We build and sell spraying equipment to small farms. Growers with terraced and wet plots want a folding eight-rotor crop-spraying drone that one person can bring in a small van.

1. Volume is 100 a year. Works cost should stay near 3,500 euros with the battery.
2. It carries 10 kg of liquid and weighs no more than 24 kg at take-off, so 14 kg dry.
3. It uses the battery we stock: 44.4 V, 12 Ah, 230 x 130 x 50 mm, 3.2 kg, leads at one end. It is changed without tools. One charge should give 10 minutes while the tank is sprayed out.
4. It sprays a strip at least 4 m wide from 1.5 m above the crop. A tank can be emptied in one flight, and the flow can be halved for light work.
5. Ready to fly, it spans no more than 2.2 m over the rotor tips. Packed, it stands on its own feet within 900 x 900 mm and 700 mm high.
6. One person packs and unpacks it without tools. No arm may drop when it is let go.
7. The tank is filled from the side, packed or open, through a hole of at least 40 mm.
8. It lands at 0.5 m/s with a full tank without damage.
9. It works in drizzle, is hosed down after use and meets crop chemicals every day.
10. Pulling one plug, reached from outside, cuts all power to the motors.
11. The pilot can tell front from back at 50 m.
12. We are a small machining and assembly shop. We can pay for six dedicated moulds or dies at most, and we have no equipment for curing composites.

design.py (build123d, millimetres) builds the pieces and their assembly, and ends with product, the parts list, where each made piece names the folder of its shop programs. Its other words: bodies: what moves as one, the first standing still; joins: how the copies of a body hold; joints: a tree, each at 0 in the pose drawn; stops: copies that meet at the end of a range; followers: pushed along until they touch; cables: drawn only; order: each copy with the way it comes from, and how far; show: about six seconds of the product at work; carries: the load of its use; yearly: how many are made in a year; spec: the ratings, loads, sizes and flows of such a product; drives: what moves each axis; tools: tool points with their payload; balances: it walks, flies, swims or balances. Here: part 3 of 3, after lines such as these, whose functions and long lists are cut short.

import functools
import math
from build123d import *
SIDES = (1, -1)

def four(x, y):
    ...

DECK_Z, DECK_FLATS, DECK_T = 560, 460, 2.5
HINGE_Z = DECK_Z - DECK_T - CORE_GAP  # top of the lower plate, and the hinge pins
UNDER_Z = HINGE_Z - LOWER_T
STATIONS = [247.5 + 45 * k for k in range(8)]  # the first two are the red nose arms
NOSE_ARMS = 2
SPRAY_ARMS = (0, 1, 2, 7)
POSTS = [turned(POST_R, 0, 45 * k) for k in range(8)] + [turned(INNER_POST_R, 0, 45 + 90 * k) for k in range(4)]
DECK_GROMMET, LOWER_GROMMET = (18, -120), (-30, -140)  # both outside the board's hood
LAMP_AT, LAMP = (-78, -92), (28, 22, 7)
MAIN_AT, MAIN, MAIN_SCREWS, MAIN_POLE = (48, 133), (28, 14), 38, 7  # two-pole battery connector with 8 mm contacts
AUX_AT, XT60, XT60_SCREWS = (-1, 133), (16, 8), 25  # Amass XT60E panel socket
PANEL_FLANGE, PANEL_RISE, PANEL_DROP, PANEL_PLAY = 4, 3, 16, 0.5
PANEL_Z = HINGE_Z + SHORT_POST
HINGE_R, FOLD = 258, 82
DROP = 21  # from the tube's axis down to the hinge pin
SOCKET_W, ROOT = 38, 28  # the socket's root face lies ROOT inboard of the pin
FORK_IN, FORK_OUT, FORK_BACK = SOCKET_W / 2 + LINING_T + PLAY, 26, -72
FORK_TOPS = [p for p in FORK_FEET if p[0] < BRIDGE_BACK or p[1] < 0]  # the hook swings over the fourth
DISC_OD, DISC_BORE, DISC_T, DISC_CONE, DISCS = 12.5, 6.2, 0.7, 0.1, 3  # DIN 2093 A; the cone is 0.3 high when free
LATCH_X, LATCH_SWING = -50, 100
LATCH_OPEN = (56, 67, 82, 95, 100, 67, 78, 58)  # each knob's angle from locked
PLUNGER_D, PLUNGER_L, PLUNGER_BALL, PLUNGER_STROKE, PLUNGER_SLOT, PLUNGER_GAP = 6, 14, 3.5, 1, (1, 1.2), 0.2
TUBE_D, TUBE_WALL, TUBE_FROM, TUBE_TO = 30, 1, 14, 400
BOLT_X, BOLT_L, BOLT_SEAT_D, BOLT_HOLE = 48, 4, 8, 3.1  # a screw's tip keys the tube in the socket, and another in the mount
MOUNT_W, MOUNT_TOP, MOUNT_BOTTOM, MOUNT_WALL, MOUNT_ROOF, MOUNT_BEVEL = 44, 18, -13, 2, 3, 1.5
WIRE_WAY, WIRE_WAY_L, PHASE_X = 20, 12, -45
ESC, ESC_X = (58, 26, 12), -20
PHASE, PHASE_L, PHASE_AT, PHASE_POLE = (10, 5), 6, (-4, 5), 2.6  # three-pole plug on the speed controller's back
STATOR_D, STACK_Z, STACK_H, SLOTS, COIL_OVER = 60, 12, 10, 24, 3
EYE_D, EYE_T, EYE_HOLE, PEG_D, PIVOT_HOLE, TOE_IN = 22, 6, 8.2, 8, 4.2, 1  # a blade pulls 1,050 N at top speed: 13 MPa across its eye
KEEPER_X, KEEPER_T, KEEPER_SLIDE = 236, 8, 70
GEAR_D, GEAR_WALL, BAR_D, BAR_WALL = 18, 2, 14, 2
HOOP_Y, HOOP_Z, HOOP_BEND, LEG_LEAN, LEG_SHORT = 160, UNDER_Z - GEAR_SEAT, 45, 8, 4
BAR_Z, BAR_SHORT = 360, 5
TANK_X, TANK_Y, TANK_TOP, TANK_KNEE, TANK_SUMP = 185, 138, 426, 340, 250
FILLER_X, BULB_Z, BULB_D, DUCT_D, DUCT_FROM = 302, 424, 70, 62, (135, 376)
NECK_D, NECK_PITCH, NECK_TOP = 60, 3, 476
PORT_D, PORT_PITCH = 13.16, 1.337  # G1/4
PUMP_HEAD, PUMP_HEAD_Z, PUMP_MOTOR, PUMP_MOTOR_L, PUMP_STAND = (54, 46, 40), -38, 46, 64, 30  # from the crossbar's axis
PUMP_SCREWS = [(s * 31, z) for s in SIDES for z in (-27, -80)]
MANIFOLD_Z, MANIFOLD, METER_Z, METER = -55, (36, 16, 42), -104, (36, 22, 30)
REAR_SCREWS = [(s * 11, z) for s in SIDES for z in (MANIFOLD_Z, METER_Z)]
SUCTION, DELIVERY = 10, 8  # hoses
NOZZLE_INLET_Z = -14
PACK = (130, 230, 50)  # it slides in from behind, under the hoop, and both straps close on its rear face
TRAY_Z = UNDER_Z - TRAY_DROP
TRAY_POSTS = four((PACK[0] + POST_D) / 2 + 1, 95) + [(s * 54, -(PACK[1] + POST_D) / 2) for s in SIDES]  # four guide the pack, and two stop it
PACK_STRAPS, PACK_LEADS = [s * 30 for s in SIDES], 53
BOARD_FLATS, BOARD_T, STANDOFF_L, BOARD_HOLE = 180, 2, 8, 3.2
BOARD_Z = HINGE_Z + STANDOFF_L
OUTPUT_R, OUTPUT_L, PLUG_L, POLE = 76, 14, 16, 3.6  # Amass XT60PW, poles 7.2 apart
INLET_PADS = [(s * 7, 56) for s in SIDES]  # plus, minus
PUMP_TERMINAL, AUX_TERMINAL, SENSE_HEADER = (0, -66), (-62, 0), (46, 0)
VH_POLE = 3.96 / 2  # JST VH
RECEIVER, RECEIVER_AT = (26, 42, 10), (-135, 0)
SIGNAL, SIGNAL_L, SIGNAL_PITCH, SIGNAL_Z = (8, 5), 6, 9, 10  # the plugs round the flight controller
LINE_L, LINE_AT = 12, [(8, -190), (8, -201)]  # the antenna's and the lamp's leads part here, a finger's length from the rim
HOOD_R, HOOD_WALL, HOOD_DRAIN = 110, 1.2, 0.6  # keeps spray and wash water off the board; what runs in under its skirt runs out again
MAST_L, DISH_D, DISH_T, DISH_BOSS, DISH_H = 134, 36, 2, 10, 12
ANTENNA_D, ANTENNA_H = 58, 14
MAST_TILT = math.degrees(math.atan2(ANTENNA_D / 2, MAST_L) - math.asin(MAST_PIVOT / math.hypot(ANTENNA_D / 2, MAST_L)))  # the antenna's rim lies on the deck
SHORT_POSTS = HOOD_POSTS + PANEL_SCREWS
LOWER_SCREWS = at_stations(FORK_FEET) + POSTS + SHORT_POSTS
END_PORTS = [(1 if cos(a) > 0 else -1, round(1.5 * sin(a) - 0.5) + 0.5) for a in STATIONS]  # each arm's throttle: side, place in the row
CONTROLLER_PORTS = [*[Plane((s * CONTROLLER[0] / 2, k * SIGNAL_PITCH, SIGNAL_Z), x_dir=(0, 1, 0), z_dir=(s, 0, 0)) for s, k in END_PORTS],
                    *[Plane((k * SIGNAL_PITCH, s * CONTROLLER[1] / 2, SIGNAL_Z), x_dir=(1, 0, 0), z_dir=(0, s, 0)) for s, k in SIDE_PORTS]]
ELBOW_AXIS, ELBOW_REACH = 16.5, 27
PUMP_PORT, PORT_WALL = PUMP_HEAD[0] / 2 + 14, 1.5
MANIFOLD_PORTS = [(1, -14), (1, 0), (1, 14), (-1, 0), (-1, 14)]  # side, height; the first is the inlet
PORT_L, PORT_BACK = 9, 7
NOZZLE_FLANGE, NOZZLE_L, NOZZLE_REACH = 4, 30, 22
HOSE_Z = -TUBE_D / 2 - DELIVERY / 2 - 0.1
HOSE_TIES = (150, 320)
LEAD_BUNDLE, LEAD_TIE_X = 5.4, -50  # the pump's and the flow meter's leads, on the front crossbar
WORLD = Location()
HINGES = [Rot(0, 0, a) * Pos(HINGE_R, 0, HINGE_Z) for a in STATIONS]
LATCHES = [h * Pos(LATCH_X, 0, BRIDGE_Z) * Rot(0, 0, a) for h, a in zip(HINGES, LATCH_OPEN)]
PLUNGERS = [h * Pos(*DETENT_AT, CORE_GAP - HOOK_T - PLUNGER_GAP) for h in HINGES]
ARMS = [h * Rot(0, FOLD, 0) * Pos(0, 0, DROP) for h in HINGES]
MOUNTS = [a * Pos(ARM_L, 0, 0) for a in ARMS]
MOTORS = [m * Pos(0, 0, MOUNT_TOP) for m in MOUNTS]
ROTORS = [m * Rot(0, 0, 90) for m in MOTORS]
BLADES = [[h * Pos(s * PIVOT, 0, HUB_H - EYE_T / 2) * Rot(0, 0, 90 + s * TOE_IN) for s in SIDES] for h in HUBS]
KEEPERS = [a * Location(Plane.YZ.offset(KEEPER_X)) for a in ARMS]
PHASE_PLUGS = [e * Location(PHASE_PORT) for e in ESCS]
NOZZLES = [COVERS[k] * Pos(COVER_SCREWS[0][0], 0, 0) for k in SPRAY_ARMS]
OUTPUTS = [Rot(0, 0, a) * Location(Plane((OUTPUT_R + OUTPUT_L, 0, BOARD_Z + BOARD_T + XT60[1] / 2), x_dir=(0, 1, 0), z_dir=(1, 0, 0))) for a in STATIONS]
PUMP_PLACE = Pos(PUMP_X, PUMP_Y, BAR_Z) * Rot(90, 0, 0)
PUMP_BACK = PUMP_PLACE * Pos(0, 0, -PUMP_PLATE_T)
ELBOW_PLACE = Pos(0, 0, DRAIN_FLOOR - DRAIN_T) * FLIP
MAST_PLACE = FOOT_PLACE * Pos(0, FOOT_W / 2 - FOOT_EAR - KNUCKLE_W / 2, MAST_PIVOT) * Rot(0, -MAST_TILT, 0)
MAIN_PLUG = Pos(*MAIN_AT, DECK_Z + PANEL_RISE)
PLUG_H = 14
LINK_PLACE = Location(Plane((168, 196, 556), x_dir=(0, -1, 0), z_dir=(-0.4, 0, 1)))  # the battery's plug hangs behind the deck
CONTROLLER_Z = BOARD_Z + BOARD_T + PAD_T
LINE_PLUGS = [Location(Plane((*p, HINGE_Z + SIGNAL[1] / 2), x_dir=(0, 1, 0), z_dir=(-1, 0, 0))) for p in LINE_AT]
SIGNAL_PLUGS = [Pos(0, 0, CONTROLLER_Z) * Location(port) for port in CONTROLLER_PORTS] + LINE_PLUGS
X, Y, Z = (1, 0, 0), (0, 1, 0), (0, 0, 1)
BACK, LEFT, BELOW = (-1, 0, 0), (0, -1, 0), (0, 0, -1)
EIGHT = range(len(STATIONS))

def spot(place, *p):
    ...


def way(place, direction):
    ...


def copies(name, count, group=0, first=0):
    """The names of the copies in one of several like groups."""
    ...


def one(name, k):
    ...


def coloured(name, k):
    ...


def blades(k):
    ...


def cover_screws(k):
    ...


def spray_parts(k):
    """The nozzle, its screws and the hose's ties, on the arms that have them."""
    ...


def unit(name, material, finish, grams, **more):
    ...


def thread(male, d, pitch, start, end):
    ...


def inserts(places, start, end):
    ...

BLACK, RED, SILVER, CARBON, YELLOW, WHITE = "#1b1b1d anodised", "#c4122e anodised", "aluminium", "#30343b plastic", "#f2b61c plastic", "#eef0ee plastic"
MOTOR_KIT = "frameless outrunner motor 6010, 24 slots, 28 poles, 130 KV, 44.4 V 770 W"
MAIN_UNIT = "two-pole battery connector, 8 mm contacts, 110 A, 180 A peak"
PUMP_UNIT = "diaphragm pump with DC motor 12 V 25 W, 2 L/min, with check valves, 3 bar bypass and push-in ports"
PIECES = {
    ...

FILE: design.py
    "Mast spring": {"bought": "DIN137 M4", "material": "stainless steel A2"},
    "Blade washer": unit("thrust washer 8.2 x 14 x 0.5", "stainless steel", "stainless steel", 0.4),
    "Shaft clip": {"bought": "DIN6799 5", "material": "stainless steel A2"},
    "Bearing inner ring": {"bought": "BEARING 696"},
    "Bearing outer ring": {"bought": "BEARING 696"},
    "Shaft shim": unit("shim ring 6 x 8.5 x 0.5", "stainless steel", "stainless steel", 0.1),
    "Hinge bush": unit("plain bush 6 x 8 x 6, plastic, cut to 5 mm", "filled pa6 with solid lubricant", "dark grey plastic", 0.16),
    "Hinge lining": unit("ring of moulded brake lining 6.2 x 12 x 1", "phenolic brake lining", "dark grey plastic", 0.17),
    "Stator": unit(MOTOR_KIT, "copper on silicon steel", "copper", 125),
    "Magnet ring": unit(MOTOR_KIT, "steel and neodymium", "blackened steel", 59),
    "Speed controller": unit("brushless speed controller 40 A, 12S, potted", "epoxy", "black plastic", 45),
    "Battery": unit("lithium polymer pack 12S 44.4 V 12 Ah 20C, with 200 A fuse, protection board, thermistor and balance lead", "lithium cells", "#23407a plastic", 3200),
    "Battery strap": unit("hook-and-loop strap 22 x 650", "fabric", "black fabric", 12, flexible=True),
    "Deck strap": unit("hook-and-loop strap 22 x 320", "fabric", "black fabric", 6, flexible=True),
    **{name: unit("cable tie 3.6 x 140, nylon, 180 N", "PA6", "black plastic", 0.5, flexible=True) for name in ("Hose tie", "Lead tie")},  # drawn without the head
    "Flight controller": unit("flight controller 5 V 2 W, with gyros, accelerometers and barometer", "aluminium", "dark grey paint", 60),
    "Damping pad": unit("double-sided foam pad 64 x 44 x 4", "foam", "dark grey rubber", 2),
    "Receiver": unit("radio receiver 2.4 GHz, 5 V 0.3 W, in a sealed case", "ABS", "black plastic", 12),
    "Antenna": unit("satellite receiver with compass, 5 V 0.5 W", "ABS", "#131314 plastic", 35),
    "Status lamp": unit("status LED module 5 V 0.5 W", "PC", "#202226 plastic", 8),
    "Grommet": unit("rubber grommet for a 12 mm hole, 12 x 8, 2 mm panel", "rubber", "black rubber", 0.95, flexible=True),
    "Standoff": unit("hexagon standoff M3 x 8, female-female, 5.5 across flats, brass", "brass", "brass", 1.41, threads=inserts([(0, 0)], 0, STANDOFF_L / 2) + inserts([(0, 0)], STANDOFF_L, STANDOFF_L / 2)),
    "Arm outlet": unit("XT60PW-F board socket, 30 A, 60 A peak", "PA6", YELLOW, 4),
    "Arm plug": unit("XT60-M plug, 30 A, 60 A peak", "PA6", YELLOW, 4),
    "Arm fuse": unit("fast ceramic fuse 6.3 x 32 with leads, 30 A, breaks 2 kA at 60 V DC", "brass and ceramic", WHITE, 3),
    "Phase plug": unit("keyed three-pole motor plug MR30, 30 A", "PA6", YELLOW, 1.5),
    "Signal plug": unit("keyed signal plug, 4 poles, 2 A", "PA6", "black plastic", 0.4),
    "Signal socket": unit("keyed in-line signal socket, 4 poles, 2 A, splash-proof", "PA6", "black plastic", 0.6),
    "Main socket": unit(f"{MAIN_UNIT}, panel half", "PA6", YELLOW, 20),
    "Accessory socket": unit("XT60E panel socket, 30 A", "PA6", YELLOW, 6),
    "Main plug": unit(f"{MAIN_UNIT}, anti-spark half", "PA6", YELLOW, 15),
    "Battery socket": unit(f"{MAIN_UNIT}, in-line half", "PA6", YELLOW, 14),
    "Skid plug": unit("tube end plug, for tube dia. 18 x 1-2", "LDPE", "black plastic", 1.5, flexible=True),
    "Pump": unit(PUMP_UNIT, "PP and steel", "black plastic", 270, threads=inserts(PUMP_SCREWS, 0, 5)),
    "Pump rotor": unit(PUMP_UNIT, "copper on silicon steel", "copper", 90),
    "Flow meter": unit("turbine flow meter 0.2 to 3 L/min, 5 V, 10 mm push-in", "acetal", "black plastic", 25, threads=inserts([(x, 0) for x, _ in REAR_SCREWS[::2]], 0, -6)),
    "Manifold": unit("push-in manifold, 1 to 4, 8 mm tube, 10 bar", "PBT", "black plastic", 28, threads=inserts([(x, 0) for x, _ in REAR_SCREWS[::2]], 0, -6)),
    "Outlet elbow": unit("push-in elbow G1/4, 10 mm tube, swivelling, 10 bar", "PBT", "black plastic", 24, threads=[thread(True, PORT_D, PORT_PITCH, (0, 0, 0), (0, 0, -7))]),  # with its O-ring
    "Strainer": unit("tank strainer, 100 mesh, flange 31.5", "stainless steel", "stainless steel", 6),
    "Vent valve": unit("umbrella valve 12 mm, for a 3 mm wall, opens at 5 mbar", "silicone rubber", "#12b5e6 rubber", 0.2),
    # A tip gives 0.23 to 0.39 L/min at 1 to 3 bar. Four give 0.92 to 1.58, which empties the tank in 6.3 minutes; with the outer two shut it is 0.46 to 0.79.
    "Nozzle": unit("flat fan spray nozzle 110-01 with drip stop and shut-off, 8 mm push-in", "acetal", "#e6e8e6 plastic", 18),
}

BODIES = {"frame": ["Lower plate-1"]}
JOINS, JOINTS, STOPS, FOLLOWERS, DRIVES = [], [], [], [], []
for k in EIGHT:
    n, (nozzle_k, nozzle_screws, ties) = k + 1, spray_parts(k)
    socket_k, mount_k, fork_k, hook_k, bell_k, shaft_k = coloured("socket", k), coloured("mount", k), one("Hinge fork", k), one("Latch hook", k), one("Motor bell", k), one("Motor shaft", k)
    BODIES[f"latch {n}"] = [hook_k, coloured("knob", k), one("Knob screw", k)]
    BODIES[f"ball {n}"], BODIES[f"keeper {n}"] = [one("Detent ball", k)], [one("Blade keeper", k)]
    BODIES[f"arm {n}"] = [socket_k, mount_k, one("Grommet", k + 2), *nozzle_k, *nozzle_screws, *ties, *cover_screws(k), *copies("Motor screw", 4, k),
                          *[one(p, k) for p in ("Arm tube", "Mount cover", "Speed controller", "Phase plug", "Motor base", "Stator", "Bearing spacer")],
                          *[c for p in ("Hinge bush", "Hinge lining", "Tube bolt", "Pinch screw", "Bearing outer ring") for c in copies(p, 2, k)]]
    BODIES[f"rotor {n}"] = [bell_k, shaft_k, *[one(p, k) for p in ("Magnet ring", "Shaft shim", "Shaft clip", "Propeller hub", "Propeller plate")],
                            *[c for p in ("Bearing inner ring", "Hub screw", "Blade screw", "Blade washer", "Blade spring") for c in copies(p, 2, k)]]
    JOINS += [[one("Stop pin", k), fork_k, "press"], [one("Arm tube", k), socket_k, "glue"], [mount_k, one("Arm tube", k), "clamp"], [one("Speed controller", k), one("Mount cover", k), "glue"],
              [one("Stator", k), one("Motor base", k), "glue"], [one("Magnet ring", k), bell_k, "glue"], [shaft_k, bell_k, "press"], [one("Grommet", k + 2), mount_k, "snap"],
              [one("Arm outlet", k), "Distribution board-1", "solder"], [one("Arm fuse", k), "Distribution board-1", "solder"], [one("Arm plug", k), one("Arm outlet", k), "press"], [one("Phase plug", k), one("Speed controller", k), "press"],
              *[[c, socket_k, "press"] for c in copies("Hinge bush", 2, k)], *[[c, socket_k, "glue"] for c in copies("Hinge lining", 2, k)], *[[c, one("Arm tube", k), "tie"] for c in ties],
              *[[c, one("Motor base", k), "press"] for c in copies("Bearing outer ring", 2, k)],  # an M7 seat, drawn at its nominal size
              *[[c, shaft_k, "press"] for c in copies("Bearing inner ring", 2, k)]]  # a push fit on a ground h5 journal, so that the bell can be drawn out
    raised = {f"fold {n}": -FOLD}
    unpacked = {f"unclip {n}": KEEPER_SLIDE, **raised}
    JOINTS += [
        {"name": f"fold {n}", "type": "hinge", "on": "frame", "moves": f"arm {n}", "at": spot(HINGES[k], 0, 0, 0), "axis": way(HINGES[k], Y), "range": [-FOLD, 0],
         "holds_by": [one("Hinge lining", 2 * k), fork_k]},  # raised by hand; the latch then holds it
        {"name": f"lock {n}", "type": "hinge", "on": "frame", "moves": f"latch {n}", "at": spot(LATCHES[k], 0, 0, 0), "axis": list(Z), "range": [-LATCH_OPEN[k], LATCH_SWING - LATCH_OPEN[k]],
         "after": raised, "holds_by": [one("Detent ball", k), hook_k]},
        {"name": f"click {n}", "type": "slide", "on": "frame", "moves": f"ball {n}", "at": spot(PLUNGERS[k], 0, 0, 0), "axis": list(BELOW), "range": [0, PLUNGER_STROKE]},
        {"name": f"unclip {n}", "type": "slide", "on": f"arm {n}", "moves": f"keeper {n}", "at": spot(KEEPERS[k], 0, 0, 0), "axis": way(ARMS[k], BACK), "range": [0, KEEPER_SLIDE], "loose": True},
        {"name": f"spin {n}", "type": "hinge", "on": f"arm {n}", "moves": f"rotor {n}", "at": spot(MOTORS[k], 0, 0, STACK_Z), "axis": way(MOTORS[k], Z), "after": unpacked}]
    FOLLOWERS.append({"joint": f"click {n}", "between": [one("Detent ball", k), hook_k], "toward": -1})
    STOPS += [{"joint": f"fold {n}", "at": 0, "between": [socket_k, one("Stop pin", k)]}, {"joint": f"fold {n}", "at": -FOLD, "between": [socket_k, fork_k]},
              *[{"joint": f"lock {n}", "at": end - LATCH_OPEN[k], "between": [hook_k, fork_k]} for end in (0, LATCH_SWING)]]
    DRIVES.append({"joint": f"spin {n}", "by": [one("Stator", k), one("Magnet ring", k)], "rated": 1.0, "peak": 1.3, "speed": 32400})  # the controller's limit, 5,400 rpm
    for s, letter, name, place, washer in zip(SIDES, "ab", blades(k), BLADES[k], copies("Blade washer", 2, k)):
        swing = sorted((0, -2 * s * (90 + TOE_IN)))
        BODIES[f"blade {n}{letter}"] = [name]
        JOINTS.append({"name": f"spread {n}{letter}", "type": "hinge", "on": f"rotor {n}", "moves": f"blade {n}{letter}", "at": spot(place, 0, 0, 0), "axis": way(place, Z), "range": swing,
                       "after": unpacked, "holds_by": [washer, name]})
        STOPS += [{"joint": f"spread {n}{letter}", "at": end, "between": [name, one("Propeller hub", k)]} for end in swing]

BODIES.update({"mast": ["Mast knuckle-1", "Mast rod-1", "Mast dish-1", "Antenna-1"], "cap": ["Filler cap-1", "Filler gasket-1", "Vent valve-1"], "pump rotor": ["Pump rotor-1"]})
JOINTS += [
    {"name": "mast", "type": "hinge", "on": "frame", "moves": "mast", "at": spot(MAST_PLACE, 0, 0, 0), "axis": way(MAST_PLACE, LEFT), "range": [0, round(90 - MAST_TILT, 2)], "holds_by": ["Mast spring-1", "Mast knuckle-1"]},
    {"name": "filler", "type": "screw", "on": "frame", "moves": "cap", "at": [FILLER_X, 0, NECK_TOP], "axis": list(Z), "pitch": NECK_PITCH, "range": [0, 1800], "comes_out": True},
    {"name": "pump", "type": "hinge", "on": "frame", "moves": "pump rotor", "at": spot(PUMP_PLACE, 0, PUMP_HEAD_Z - 40, PUMP_STAND), "axis": list(Z)}]
STOPS += [{"joint": "mast", "at": 0, "between": ["Antenna-1", "Top deck-1"]}, {"joint": "mast", "at": round(90 - MAST_TILT, 2), "between": ["Mast knuckle-1", "Mast foot-1"]}]
DRIVES.append({"joint": "pump", "by": ["Pump-1", "Pump rotor-1"], "rated": 0.1, "peak": 0.2, "speed": 10800})
JOINS += [
    *[[hoop_k, skid_k, "weld"] for hoop_k in copies("Leg hoop", 2) for skid_k in copies("Skid", 2)],  # TIG
    *[[one("Crossbar", k), one("Leg hoop", k), "weld"] for k in range(2)],
    ["Filler neck-1", "Tank-1", "weld"], ["Outlet neck-1", "Tank-1", "weld"],  # by friction
    *[[c, one("Skid", k), "glue"] for k in range(2) for c in copies("Foam sleeve", 3, k)],
    *[[one("Skid plug", k), one("Skid", int(x < 0)), "press"] for k, (x, _) in enumerate(four(1, 1))],
    *[[c, "Battery-1", "tie"] for c in copies("Battery strap", 2)], *[[c, "Battery tray-1", "tie"] for c in copies("Battery strap", 2)],
    ["Deck strap-1", "Top deck-1", "linked"], ["Grommet-1", "Top deck-1", "snap"], ["Grommet-2", "Lower plate-1", "snap"],
    ["Damping pad-1", "Distribution board-1", "glue"], ["Flight controller-1", "Damping pad-1", "glue"], ["Receiver-1", "Lower plate-1", "glue"], ["Status lamp-1", "Top deck-1", "glue"],
    ["Main plug-1", "Main socket-1", "press"], ["Main plug-2", "Battery socket-1", "press"], ["Filler gasket-1", "Filler cap-1", "snap"], ["Vent valve-1", "Filler cap-1", "snap"],
    ["Lead tie-1", "Crossbar-1", "tie"],
    *[[c, host, "press"] for c, host in zip(copies("Signal plug", len(SIGNAL_PLUGS)), ["Flight controller-1"] * len(CONTROLLER_PORTS) + copies("Signal socket", 2))],
    *[[c, "Lower plate-1", "glue"] for c in copies("Signal socket", 2)],
    ["Mast rod-1", "Mast knuckle-1", "glue"], ["Mast dish-1", "Mast rod-1", "glue"], ["Antenna-1", "Mast dish-1", "glue"]]


def cable(d, finish, *through):
    """Each point is a body, a place, a point there and the way the cable runs."""
    return {"d": d, "finish": finish, "through": [[body, spot(place, *p), way(place, direction)] for body, place, p, direction in through]}


def fixed(p, direction):
    return "frame", WORLD, p, direction


# Rails
#   44.4 V, 68 A hovering with a full tank, 140 A peak: battery with its fuse, 8 AWG pair, in-line connector, main lead, anti-spark plug in the deck, 8 AWG pair, distribution board.
#       Pulling the deck plug cuts every drive; the radio disarms them.
#   44.4 V, 18 A peak an arm: 30 A fuse, XT60 outlet, 14 AWG pair, 40 A speed controller, phase plug, three 16 AWG phases, stator. No brake or encoder.
#   12 V, 5 A: fused converter on the board, to the pump through its switch (2.1 A, 4.2 A peak) and to the accessory socket through a 0.75 A fuse.
#   5 V, 2 A: fused converter on the board, to the flight controller, which feeds receiver, antenna, lamp and flow meter
#       and sends one throttle lead to each speed controller and one to the pump's switch.
WIRE, RED_WIRE, HOSE = "black rubber", "#b5122a rubber", "#e4e4de plastic"
BOARD_TOP, PORT_Z, LEAD_Z = BOARD_Z + BOARD_T, CONTROLLER_Z + SIGNAL_Z, PANEL_Z - 10
TIED_Z = BAR_Z + BAR_D / 2 + LEAD_BUNDLE / 2 + 0.1
ANTENNA_PLUG, LAMP_PLUG, METER_PLUG, BOARD_PLUG, RECEIVER_PLUG = SIGNAL_PLUGS[len(STATIONS):len(CONTROLLER_PORTS)]


def into(plug):
    return "frame", plug, (0, 0, SIGNAL_L), BELOW


def out_of(plug):
    return "frame", plug, (0, 0, SIGNAL_L), Z


CABLES = []

for k in EIGHT:
    hinge, arm, body, (side, row) = HINGES[k], ARMS[k], f"arm {k + 1}", END_PORTS[k]
    for d, y, z in ((3.5, POLE, 0), (3.5, -POLE, 0), (2, 0, 4)):
        start = [("frame", hinge, (OUTPUT_R + OUTPUT_L + PLUG_L - HINGE_R, y, BOARD_TOP + XT60[1] / 2 - HINGE_Z), X)] if d > 2 else [
            out_of(SIGNAL_PLUGS[k]), fixed((side * 50, row * 22, PORT_Z), (side * (1.5 - abs(row)), row, 0)), ("frame", hinge, (HOOD_R - 10 - HINGE_R, 0, BOARD_TOP + XT60[1] + 2.5 - HINGE_Z), X)]
        CABLES.append(cable(d, WIRE, *start, ("frame", hinge, (FORK_BACK, y, DROP - 2 + z), X), ("frame", hinge, (-ROOT, y, DROP + z), X), (body, arm, (TUBE_FROM, y, z), X), (body, arm, (BOLT_X + 10, y, z), X),
                            (body, arm, (TUBE_TO - 40, y * 0.8, z - 5), X), (body, MOUNTS[k], (ESC_X - ESC[0] / 2, y * 0.8, z - 6.5), X)))
    for y in (-PHASE_POLE, 0, PHASE_POLE):  # a loop of 90 mm lies on the speed controller, so that the cover comes down far enough to unplug them
        level = MOUNT_BOTTOM + ESC[2] + PHASE[1] / 2
        CABLES.append(cable(2.4, WIRE, (body, PHASE_PLUGS[k], (y, 0, PHASE_L), Z), (body, MOUNTS[k], (-6, PHASE_AT[1] + y, level), X), (body, MOUNTS[k], (4 + y, -5, level), LEFT),
                            (body, MOUNTS[k], (-6, -15 - y, level), BACK), (body, MOUNTS[k], (-28, -15 - y, level), BACK), (body, MOTORS[k], (PHASE_X - 0.5, -y, -3), Z),
                            (body, MOTORS[k], (PHASE_X + 9, -y, 6), X), (body, MOTORS[k], (-26, -y, 7.8), (1, 0, 0.4))))
for s, finish, (pad_x, pad_y) in zip(SIDES, (RED_WIRE, WIRE), INLET_PADS):
    pole = MAIN_POLE * s
    CABLES += [
        cable(6, finish, fixed((PACK_LEADS + 5 * s, PACK[1] / 2, TRAY_Z + 20), Y), fixed((112, 172 - pole, TRAY_Z + 24), (1, 0.4, 0.1)), fixed((178, 196 - pole, 505), (0.1, 0.1, 1)),
              ("frame", LINK_PLACE, (pole, 0, -PLUG_H), Z)),
        cable(6, finish, ("frame", LINK_PLACE, (pole, 0, PLUG_H), Z), fixed((100 + pole / 2, 170 - pole, 604), (-1, -0.5, 0)), ("frame", MAIN_PLUG, (pole, 0, PLUG_H), BELOW)),
        cable(6, finish, fixed((MAIN_AT[0] + pole, MAIN_AT[1] - MAIN[1] / 2, LEAD_Z), LEFT), fixed((42 + 6 * s, 102 - 2 * s, LEAD_Z), (-0.6, -1, 0)),
              fixed((pad_x + 15, pad_y + 19 - 2 * s, LEAD_Z), (-1, -1, 0)), fixed((pad_x, pad_y, BOARD_TOP), BELOW)),
        cable(2, finish, fixed((AUX_AT[0] + POLE * s, AUX_AT[1], PANEL_Z - PANEL_DROP), BELOW), fixed((2 * s, HOOD_R, BOARD_TOP + 4), LEFT), fixed((-18 + s, 84 - s, PORT_Z + 2), (-1, -0.6, 0.4)),
              fixed((-50 + 2 * s, 48, LEAD_Z + 2), (-0.5, -1, 0)), fixed((AUX_TERMINAL[0], AUX_TERMINAL[1] - VH_POLE * s, BOARD_TOP), BELOW)),
        cable(2.4, WIRE, fixed((PUMP_TERMINAL[0] - VH_POLE * s, PUMP_TERMINAL[1], BOARD_TOP), Z), fixed((-2 - 1.5 * s, -82, BOARD_TOP + 18), LEFT), fixed((-3 - 1.3 * s, -HOOD_R, BOARD_TOP + 10), (-0.1, -1, 0)),
              fixed((LOWER_GROMMET[0] - 1.6 * s, LOWER_GROMMET[1] + 1.2, HINGE_Z + 3), BELOW), fixed((LOWER_GROMMET[0] - 1.6 * s, LOWER_GROMMET[1] + 1.2, UNDER_Z - 4), BELOW),
              fixed((-78, -150 + 1.5 * s, 410), BELOW), fixed((LEAD_TIE_X, -HOOP_Y + 1.25 * s, TIED_Z - 0.6), X),
              fixed((-28 + 1.5 * s, -190, 348), (0.1, -0.5, -1)), fixed((-24 + 1.5 * s, -194, 295), BELOW), ("frame", PUMP_PLACE, (-PUMP_MOTOR / 2, -100 + 2 * s, PUMP_STAND), X))]
CABLES += [
    cable(3, WIRE, fixed((*SENSE_HEADER, BOARD_TOP), Z), fixed((42, 16, LEAD_Z + 1), (-0.4, 1, 0)), fixed((22, 42, PORT_Z + 3), BACK), into(BOARD_PLUG)),
    cable(2.4, WIRE, fixed((*RECEIVER_AT, HINGE_Z + RECEIVER[2]), Z), fixed((-HOOD_R - 4, 0, BOARD_TOP + 10), X), fixed((-60, 20, PORT_Z + 4), (1, 0.6, 0)), fixed((-22, 42, PORT_Z + 3), X), into(RECEIVER_PLUG)),
    cable(2.4, WIRE, fixed((*LAMP_AT, DECK_Z), BELOW), fixed((*LAMP_AT, DECK_Z - 4), BELOW), fixed((-68, -110, 543), (0.5, -1, 0)), fixed((-26, -178, 524), (0.3, -1, -0.4)), into(LINE_PLUGS[1])),
    cable(2.4, WIRE, ("frame", LINE_PLUGS[1], (0, 0, -LINE_L), BELOW), fixed((39, -178, HINGE_Z + 5), Y), fixed((1.5, -HOOD_R, BOARD_TOP + 10), Y), fixed((9, -66, PORT_Z), Y), into(LAMP_PLUG)),
    cable(3.5, WIRE, ("mast", MAST_PLACE, (MAST_L + 5, -ANTENNA_D / 2, 0), LEFT), fixed((-45, 44, DECK_Z + 12), (1, -0.1, -0.2)), fixed((8, 10, DECK_Z + 4), (0, -1, 0)), fixed((2, -60, DECK_Z + 4), (0.1, -1, 0)),
          fixed((DECK_GROMMET[0] - 4, DECK_GROMMET[1] + 15, DECK_Z + 16), (0.25, -1, 0)), fixed((*DECK_GROMMET, DECK_Z + 1), BELOW), fixed((*DECK_GROMMET, DECK_Z - 5), BELOW),
          fixed((6, -142, 538), (-0.6, -1, -0.2)), fixed((-13, -174, 520), (0, -1, -0.5)), into(LINE_PLUGS[0])),
    cable(3.5, WIRE, ("frame", LINE_PLUGS[0], (0, 0, -LINE_L), BELOW), fixed((34, -174, HINGE_Z + 5), Y), fixed((3, -HOOD_R, BOARD_TOP + 5), Y), fixed((18, -66, PORT_Z), Y), into(ANTENNA_PLUG)),
    cable(2, WIRE, out_of(METER_PLUG), fixed((-9, -66, PORT_Z), LEFT), fixed((-3, -HOOD_R, BOARD_TOP + 5), LEFT), fixed((LOWER_GROMMET[0], LOWER_GROMMET[1] - 2, HINGE_Z + 3), BELOW),
          fixed((LOWER_GROMMET[0], LOWER_GROMMET[1] - 2, UNDER_Z - 4), BELOW), fixed((-74, -150, 410), BELOW), fixed((LEAD_TIE_X, -HOOP_Y, TIED_Z + 1.4), X),
          fixed((-26, -146, 352), BELOW), fixed((-26, -146, 295), BELOW), ("frame", PUMP_BACK, (-METER[0] / 2, METER_Z + 10, -5), X))]


def manifold_port(k):
    side, y = MANIFOLD_PORTS[k]
    return side * (MANIFOLD[0] / 2 + PORT_L), MANIFOLD_Z + y, PORT_BACK - MANIFOLD[1]


METER_PORT = (METER[0] / 2 + PORT_L, METER_Z, PORT_BACK - METER[1])
CABLES += [  # polyurethane hoses: tank, flow meter, pump, manifold, and one down each forward arm, with slack for raising it
    cable(SUCTION, HOSE, ("frame", ELBOW_PLACE, (ELBOW_REACH, 0, ELBOW_AXIS), X), fixed((105, -68, 220), (0, -1, 0.5)), ("frame", PUMP_BACK, METER_PORT, BACK)),
    cable(SUCTION, HOSE, ("frame", PUMP_BACK, (-METER_PORT[0], *METER_PORT[1:]), BACK), fixed((-58, -160, 293), (0, -0.6, 1)), ("frame", PUMP_PLACE, (-PUMP_PORT, PUMP_HEAD_Z + 8, PUMP_STAND), X)),
    cable(DELIVERY, HOSE, ("frame", PUMP_PLACE, (PUMP_PORT, PUMP_HEAD_Z + 8, PUMP_STAND), X), fixed((104, -164, 310), (0, 1, -1)), ("frame", PUMP_BACK, manifold_port(0), BACK))]
for k, port, sag, rise in ((0, 4, (-125, -175, 312), (-180, -205, 400)), (1, 2, (165, -175, 322), (200, -200, 400)), (2, 1, (175, -125, 262), (226, -46, 380)), (7, 3, (-165, -130, 258), (-226, -46, 380))):
    side, arm, body = MANIFOLD_PORTS[port][0], ARMS[k], f"arm {k + 1}"
    landing = (85, 0, HOSE_Z - 6)
    x, y, z = spot(arm, *landing)
    across = Vector(x - rise[0], y - rise[1], 0)  # the hose turns over in a half circle before it goes down the arm
    CABLES.append(cable(DELIVERY, HOSE, ("frame", PUMP_BACK, manifold_port(port), (side, 0, 0)), fixed(sag, (side, -0.4 if k < NOSE_ARMS else 0.4, 0.2)), fixed(rise, Z),
                        fixed((x - across.X / 2, y - across.Y / 2, z + across.length / 2), across), (body, arm, landing, (1, 0, 0.1)),
                        *[(body, arm, (x, 0, HOSE_Z), X) for x in HOSE_TIES], (body, NOZZLES[SPRAY_ARMS.index(k)], (-NOZZLE_REACH, 0, NOZZLE_INLET_Z), X)))


def put(names, direction=None, travel=40, place=WORLD, **more):
    step = {"put": [names] if isinstance(names, str) else names, **more}
    return {**step, "from": way(place, direction), "travel": travel} if direction else step


def group(name, *steps):
    return {"group": name, "steps": [s for s in steps if s.get("put") or s.get("group")]}


def arm_group(k):
    """The shaft is pressed into the upper bearing while the bore under it is empty, so that a sleeve backs the inner ring.
    The lower bearing follows under a punch that bears on both rings, with the shaft's head and the base's flange on the anvil."""
    n, arm, (nozzle_k, nozzle_screws, ties) = k + 1, ARMS[k], spray_parts(k)
    upper, lower = [[one(f"Bearing {p} ring", 2 * k + i) for p in ("outer", "inner")] for i in range(2)]
    return group(
        f"arm {n}",
        group(f"motor {n}", put(one("Motor base", k)), put(upper, BELOW, 30, arm), put(one("Stator", k), Z, 20, arm),
              group(f"bell {n}", put(one("Motor bell", k)), put(one("Magnet ring", k), BELOW, 10, arm), put(one("Motor shaft", k), Z, 45, arm)),
              put(f"@bell {n}", Z, 35, arm), put(one("Bearing spacer", k), BELOW, 25, arm), put(lower, BELOW, 10, arm),
              put(one("Shaft shim", k), BELOW, 10, arm), put(one("Shaft clip", k), BACK, 20, ROTORS[k])),
        put(coloured("mount", k)), put(one("Grommet", k + 2), Z, 10, arm), put(f"@motor {n}", Z, 10, arm), put(copies("Motor screw", 4, k), BELOW, 45, arm),
        group(f"cover {n}", put(one("Mount cover", k)), put(one("Speed controller", k), Z, 10, arm), put(one("Phase plug", k), X, 10, arm)),
        put(f"@cover {n}", BELOW, 25, arm), put(cover_screws(k), BELOW, 15, arm), put(nozzle_k, BELOW, 15, arm), put(nozzle_screws, BELOW, 15, arm),
        put(one("Arm tube", k), BACK, 40, arm), put(one("Tube bolt", 2 * k + 1), Z, 10, arm), put(copies("Pinch screw", 2, k), Z, 20, arm),
        group(f"socket {n}", put(coloured("socket", k)), *[put(c, (0, s, 0), 10, arm) for name in ("Hinge bush", "Hinge lining") for c, s in zip(copies(name, 2, k), SIDES)]),
        put(f"@socket {n}", BACK, 60, arm), put(one("Tube bolt", 2 * k), Z, 10, arm), put(ties, in_place="tied"))


def propeller_group(k):
    arm = ARMS[k]
    return group(f"propeller {k + 1}", put(one("Propeller hub", k)), put(copies("Blade spring", 2, k), Z, 15, arm), put(copies("Blade washer", 2, k), Z, 15, arm),
                 *[put(c, Z, 30, arm) for c in blades(k)[::1 if k % 2 else -1]], put(one("Propeller plate", k), Z, 15, arm), put(copies("Blade screw", 2, k), Z, 20, arm))


def pin_group(k):
    return group(f"pin {k + 1}", put(one("Hinge pin", k)), *[put(c, LEFT, 70, HINGES[k]) for c in copies("Hinge spring", DISCS, k)[::-1]])


TOP_SCREWS, TRAY_SCREWS = len(EIGHT) * len(FORK_TOPS) + len(POSTS), copies("Tray screw", 2 * len(TRAY_POSTS))
ORDER = [
    group("undercarriage", put(copies("Leg hoop", 2)), put(copies("Crossbar", 2), BELOW, 360), put(copies("Skid", 2), BELOW, 30)),
    put("@undercarriage"),
    put(copies("Foam sleeve", 6), in_place="opened"),  # at the slit, once the welds are cold
    put(copies("Skid plug", 2), Y, 20), put(copies("Skid plug", 2, 1), LEFT, 20),
    group("pump", put("Pump plate-1"), put(["Manifold-1", "Flow meter-1"], Y, 10), put(copies("Fitting screw", 4), LEFT, 15), put(["Pump-1", "Pump rotor-1"], LEFT, 10), put(copies("Pump screw", 4), Y, 30)),
    put(copies("Bar seat", 2, 2), Y, 20), put("@pump", BELOW, 40), put(copies("Bar seat", 2, 3), LEFT, 20), put(copies("Plate screw", 4), LEFT, 35), put(copies("Plate nut", 4), Y, 15),
    group("tank", put("Tank-1"), put("Filler neck-1", Z, 10), put("Outlet neck-1", BELOW, 10), put("Strainer-1", BELOW, 30), put("Outlet gasket-1", BELOW, 10), put("Outlet cap-1", BELOW, 20), put("Outlet elbow-1", BELOW, 15)),
    put("@tank", Z, 330), *[put(copies("Bar seat", 2, k), path=[[0, 0, 10], [0, s * 50, 0]]) for k, s in enumerate(SIDES)],
    put(copies("Tank holder", 2), Y, 50), put(copies("Tank holder", 2, 1), LEFT, 50), put(copies("Bar saddle", 4), BELOW, 18), put(copies("Holder screw", 8), Z, 160),
    group("cap", put("Filler cap-1"), put("Filler gasket-1", BELOW, 20), put("Vent valve-1", BELOW, 25)), put("@cap", Z, 20),
    *[group(f"fork {k + 1}", put(one("Hinge fork", k)), put(one("Stop pin", k), LEFT, 55, HINGES[k]), put([one("Detent plunger", k), one("Detent ball", k)], BELOW, 20)) for k in EIGHT],
    group("board", put("Distribution board-1"), put(copies("Arm outlet", 8), Z, 10), put(copies("Arm fuse", 8), Z, 10), put("Damping pad-1", Z, 10), put("Flight controller-1", Z, 10)),
    group("body", put("Lower plate-1"), put("Grommet-2", Z, 10), *[put(f"@fork {k + 1}", Z, 30) for k in EIGHT], put(copies("Deck post", len(POSTS)), Z, 10), put(copies("Short post", len(SHORT_POSTS)), Z, 10),
          put(copies("Lower screw", len(LOWER_SCREWS)), BELOW, 15), put(copies("Standoff", 4), Z, 10), put(copies("Board screw", 8)[::2], BELOW, 15),
          put(copies("Tray post", len(TRAY_POSTS)), BELOW, 10), put(TRAY_SCREWS[::2], Z, 15), put("Battery tray-1", BELOW, 10), put(TRAY_SCREWS[1::2], BELOW, 15),
          put("@board", Z, 50), put(copies("Board screw", 8)[1::2], Z, 15), put("Receiver-1", Z, 50), put(copies("Signal socket", 2), Z, 50)),
    put(copies("Gear seat", 4), Z, 20), put("@body", Z, 100), put(copies("Gear saddle", 4), BELOW, 25), put(copies("Saddle screw", 8), Z, 60),
    *[step for k in EIGHT for step in (arm_group(k), put(f"@arm {k + 1}", X, 80, HINGES[k]), pin_group(k), put(f"@pin {k + 1}", Y, 65, HINGES[k]), put(one("Hinge nut", k), LEFT, 15, HINGES[k]),
                                       put(one("Arm plug", k), Z, 12, OUTPUTS[k]))],
    *[put(one("Signal plug", k), Z, 10, place) for k, place in enumerate(SIGNAL_PLUGS[:len(CONTROLLER_PORTS)])],
    put(["Main socket-1", "Accessory socket-1"], Z, 25), put(copies("Panel screw", 4), Z, 15), put("Board hood-1", Z, 50), put(copies("Hood screw", 4), Z, 15),
    put(copies("Latch spring", 8), Z, 20), put(copies("Latch hook", 8), Z, 20),
    group("mast", put("Mast knuckle-1"), put("Mast rod-1", X, 20, MAST_PLACE), put("Mast dish-1", X, 20, MAST_PLACE), put("Antenna-1", X, 10, MAST_PLACE)),
    group("deck", put("Top deck-1"), put("Grommet-1", Z, 10), put("Status lamp-1", Z, 10),
          put("Mast foot-1", Z, 10), put(copies("Foot screw", 2), BELOW, 15), put("@mast", Z, 40), put("Mast spring-1", LEFT, 10, MAST_PLACE), put("Mast screw-1", LEFT, 25, MAST_PLACE),
          put("Mast nut-1", Y, 10, MAST_PLACE), put("Deck strap-1", in_place="threaded")),
    put("@deck", Z, 40), put(copies("Deck screw", TOP_SCREWS), Z, 15), put([coloured("knob", k) for k in EIGHT], Z, 20), put(copies("Knob screw", 8), Z, 25),
    *[put(c, path=[[-22, 0, 0], [0, -60, 0]]) for c in copies("Signal plug", 2, first=len(CONTROLLER_PORTS))],  # from the rim
    put("Lead tie-1", in_place="tied"), put("Battery-1", Y, 460), put(copies("Battery strap", 2), in_place="threaded"),
    *[step for k in EIGHT for step in (propeller_group(k), put(f"@propeller {k + 1}", Z, 20, ARMS[k]), put(copies("Hub screw", 2, k), Z, 25, ARMS[k]))],
    *[put(one("Blade keeper", k), path=[[travel * v for v in way(ARMS[k], direction)] for direction, travel in ((BACK, 40), (Z, 40))]) for k in EIGHT],
    put("Main plug-2", Z, 20), put("Battery socket-1", Z, 12, LINK_PLACE), put("Main plug-1", Z, 20),
]

product = {
    "name": "Folding eight-rotor crop-spraying drone, 10 kg",
    "yearly": 100,
    "pieces": PIECES,
    "bodies": BODIES,
    "joins": JOINS,
    "joints": JOINTS,
    "stops": STOPS,
    "followers": FOLLOWERS,
    "drives": DRIVES,
    "tools": [{"on": "Tank-1", "at": [0, 0, TANK_KNEE], "payload_kg": 10}],
    "balances": True,
    "cables": CABLES,
    "order": ORDER,
    "carries": [{"on": ["Tank-1"], "newtons": 98}],
    "show": [
        {"move": {f"unclip {k + 1}": KEEPER_SLIDE for k in EIGHT}, "seconds": 0.5},
        {"move": {**{f"fold {k + 1}": -FOLD for k in EIGHT}, "mast": round(90 - MAST_TILT, 2)}, "seconds": 1.8},
        {"move": {**{f"lock {k + 1}": -LATCH_OPEN[k] for k in EIGHT}, **{f"spread {k + 1}{letter}": -s * (90 + TOE_IN) for k in EIGHT for s, letter in zip(SIDES, "ab")}}, "seconds": 1.2},
        {"move": {**{f"spin {k + 1}": -1440 if k % 2 else 1440 for k in EIGHT}, "pump": 720}, "seconds": 3, "steady": True}],
    "spec": {
        "grams": 14000,
        "volts": 44.4, "watts": 3000, "run_hours": 0.17,
        "flows": [{"of": "water", "bar": 0.03, "in": [FILLER_X, 0, NECK_TOP - 3], "out": spot(ELBOW_PLACE, ELBOW_REACH - 2, 0, ELBOW_AXIS), "bore": 3}],
    },
}
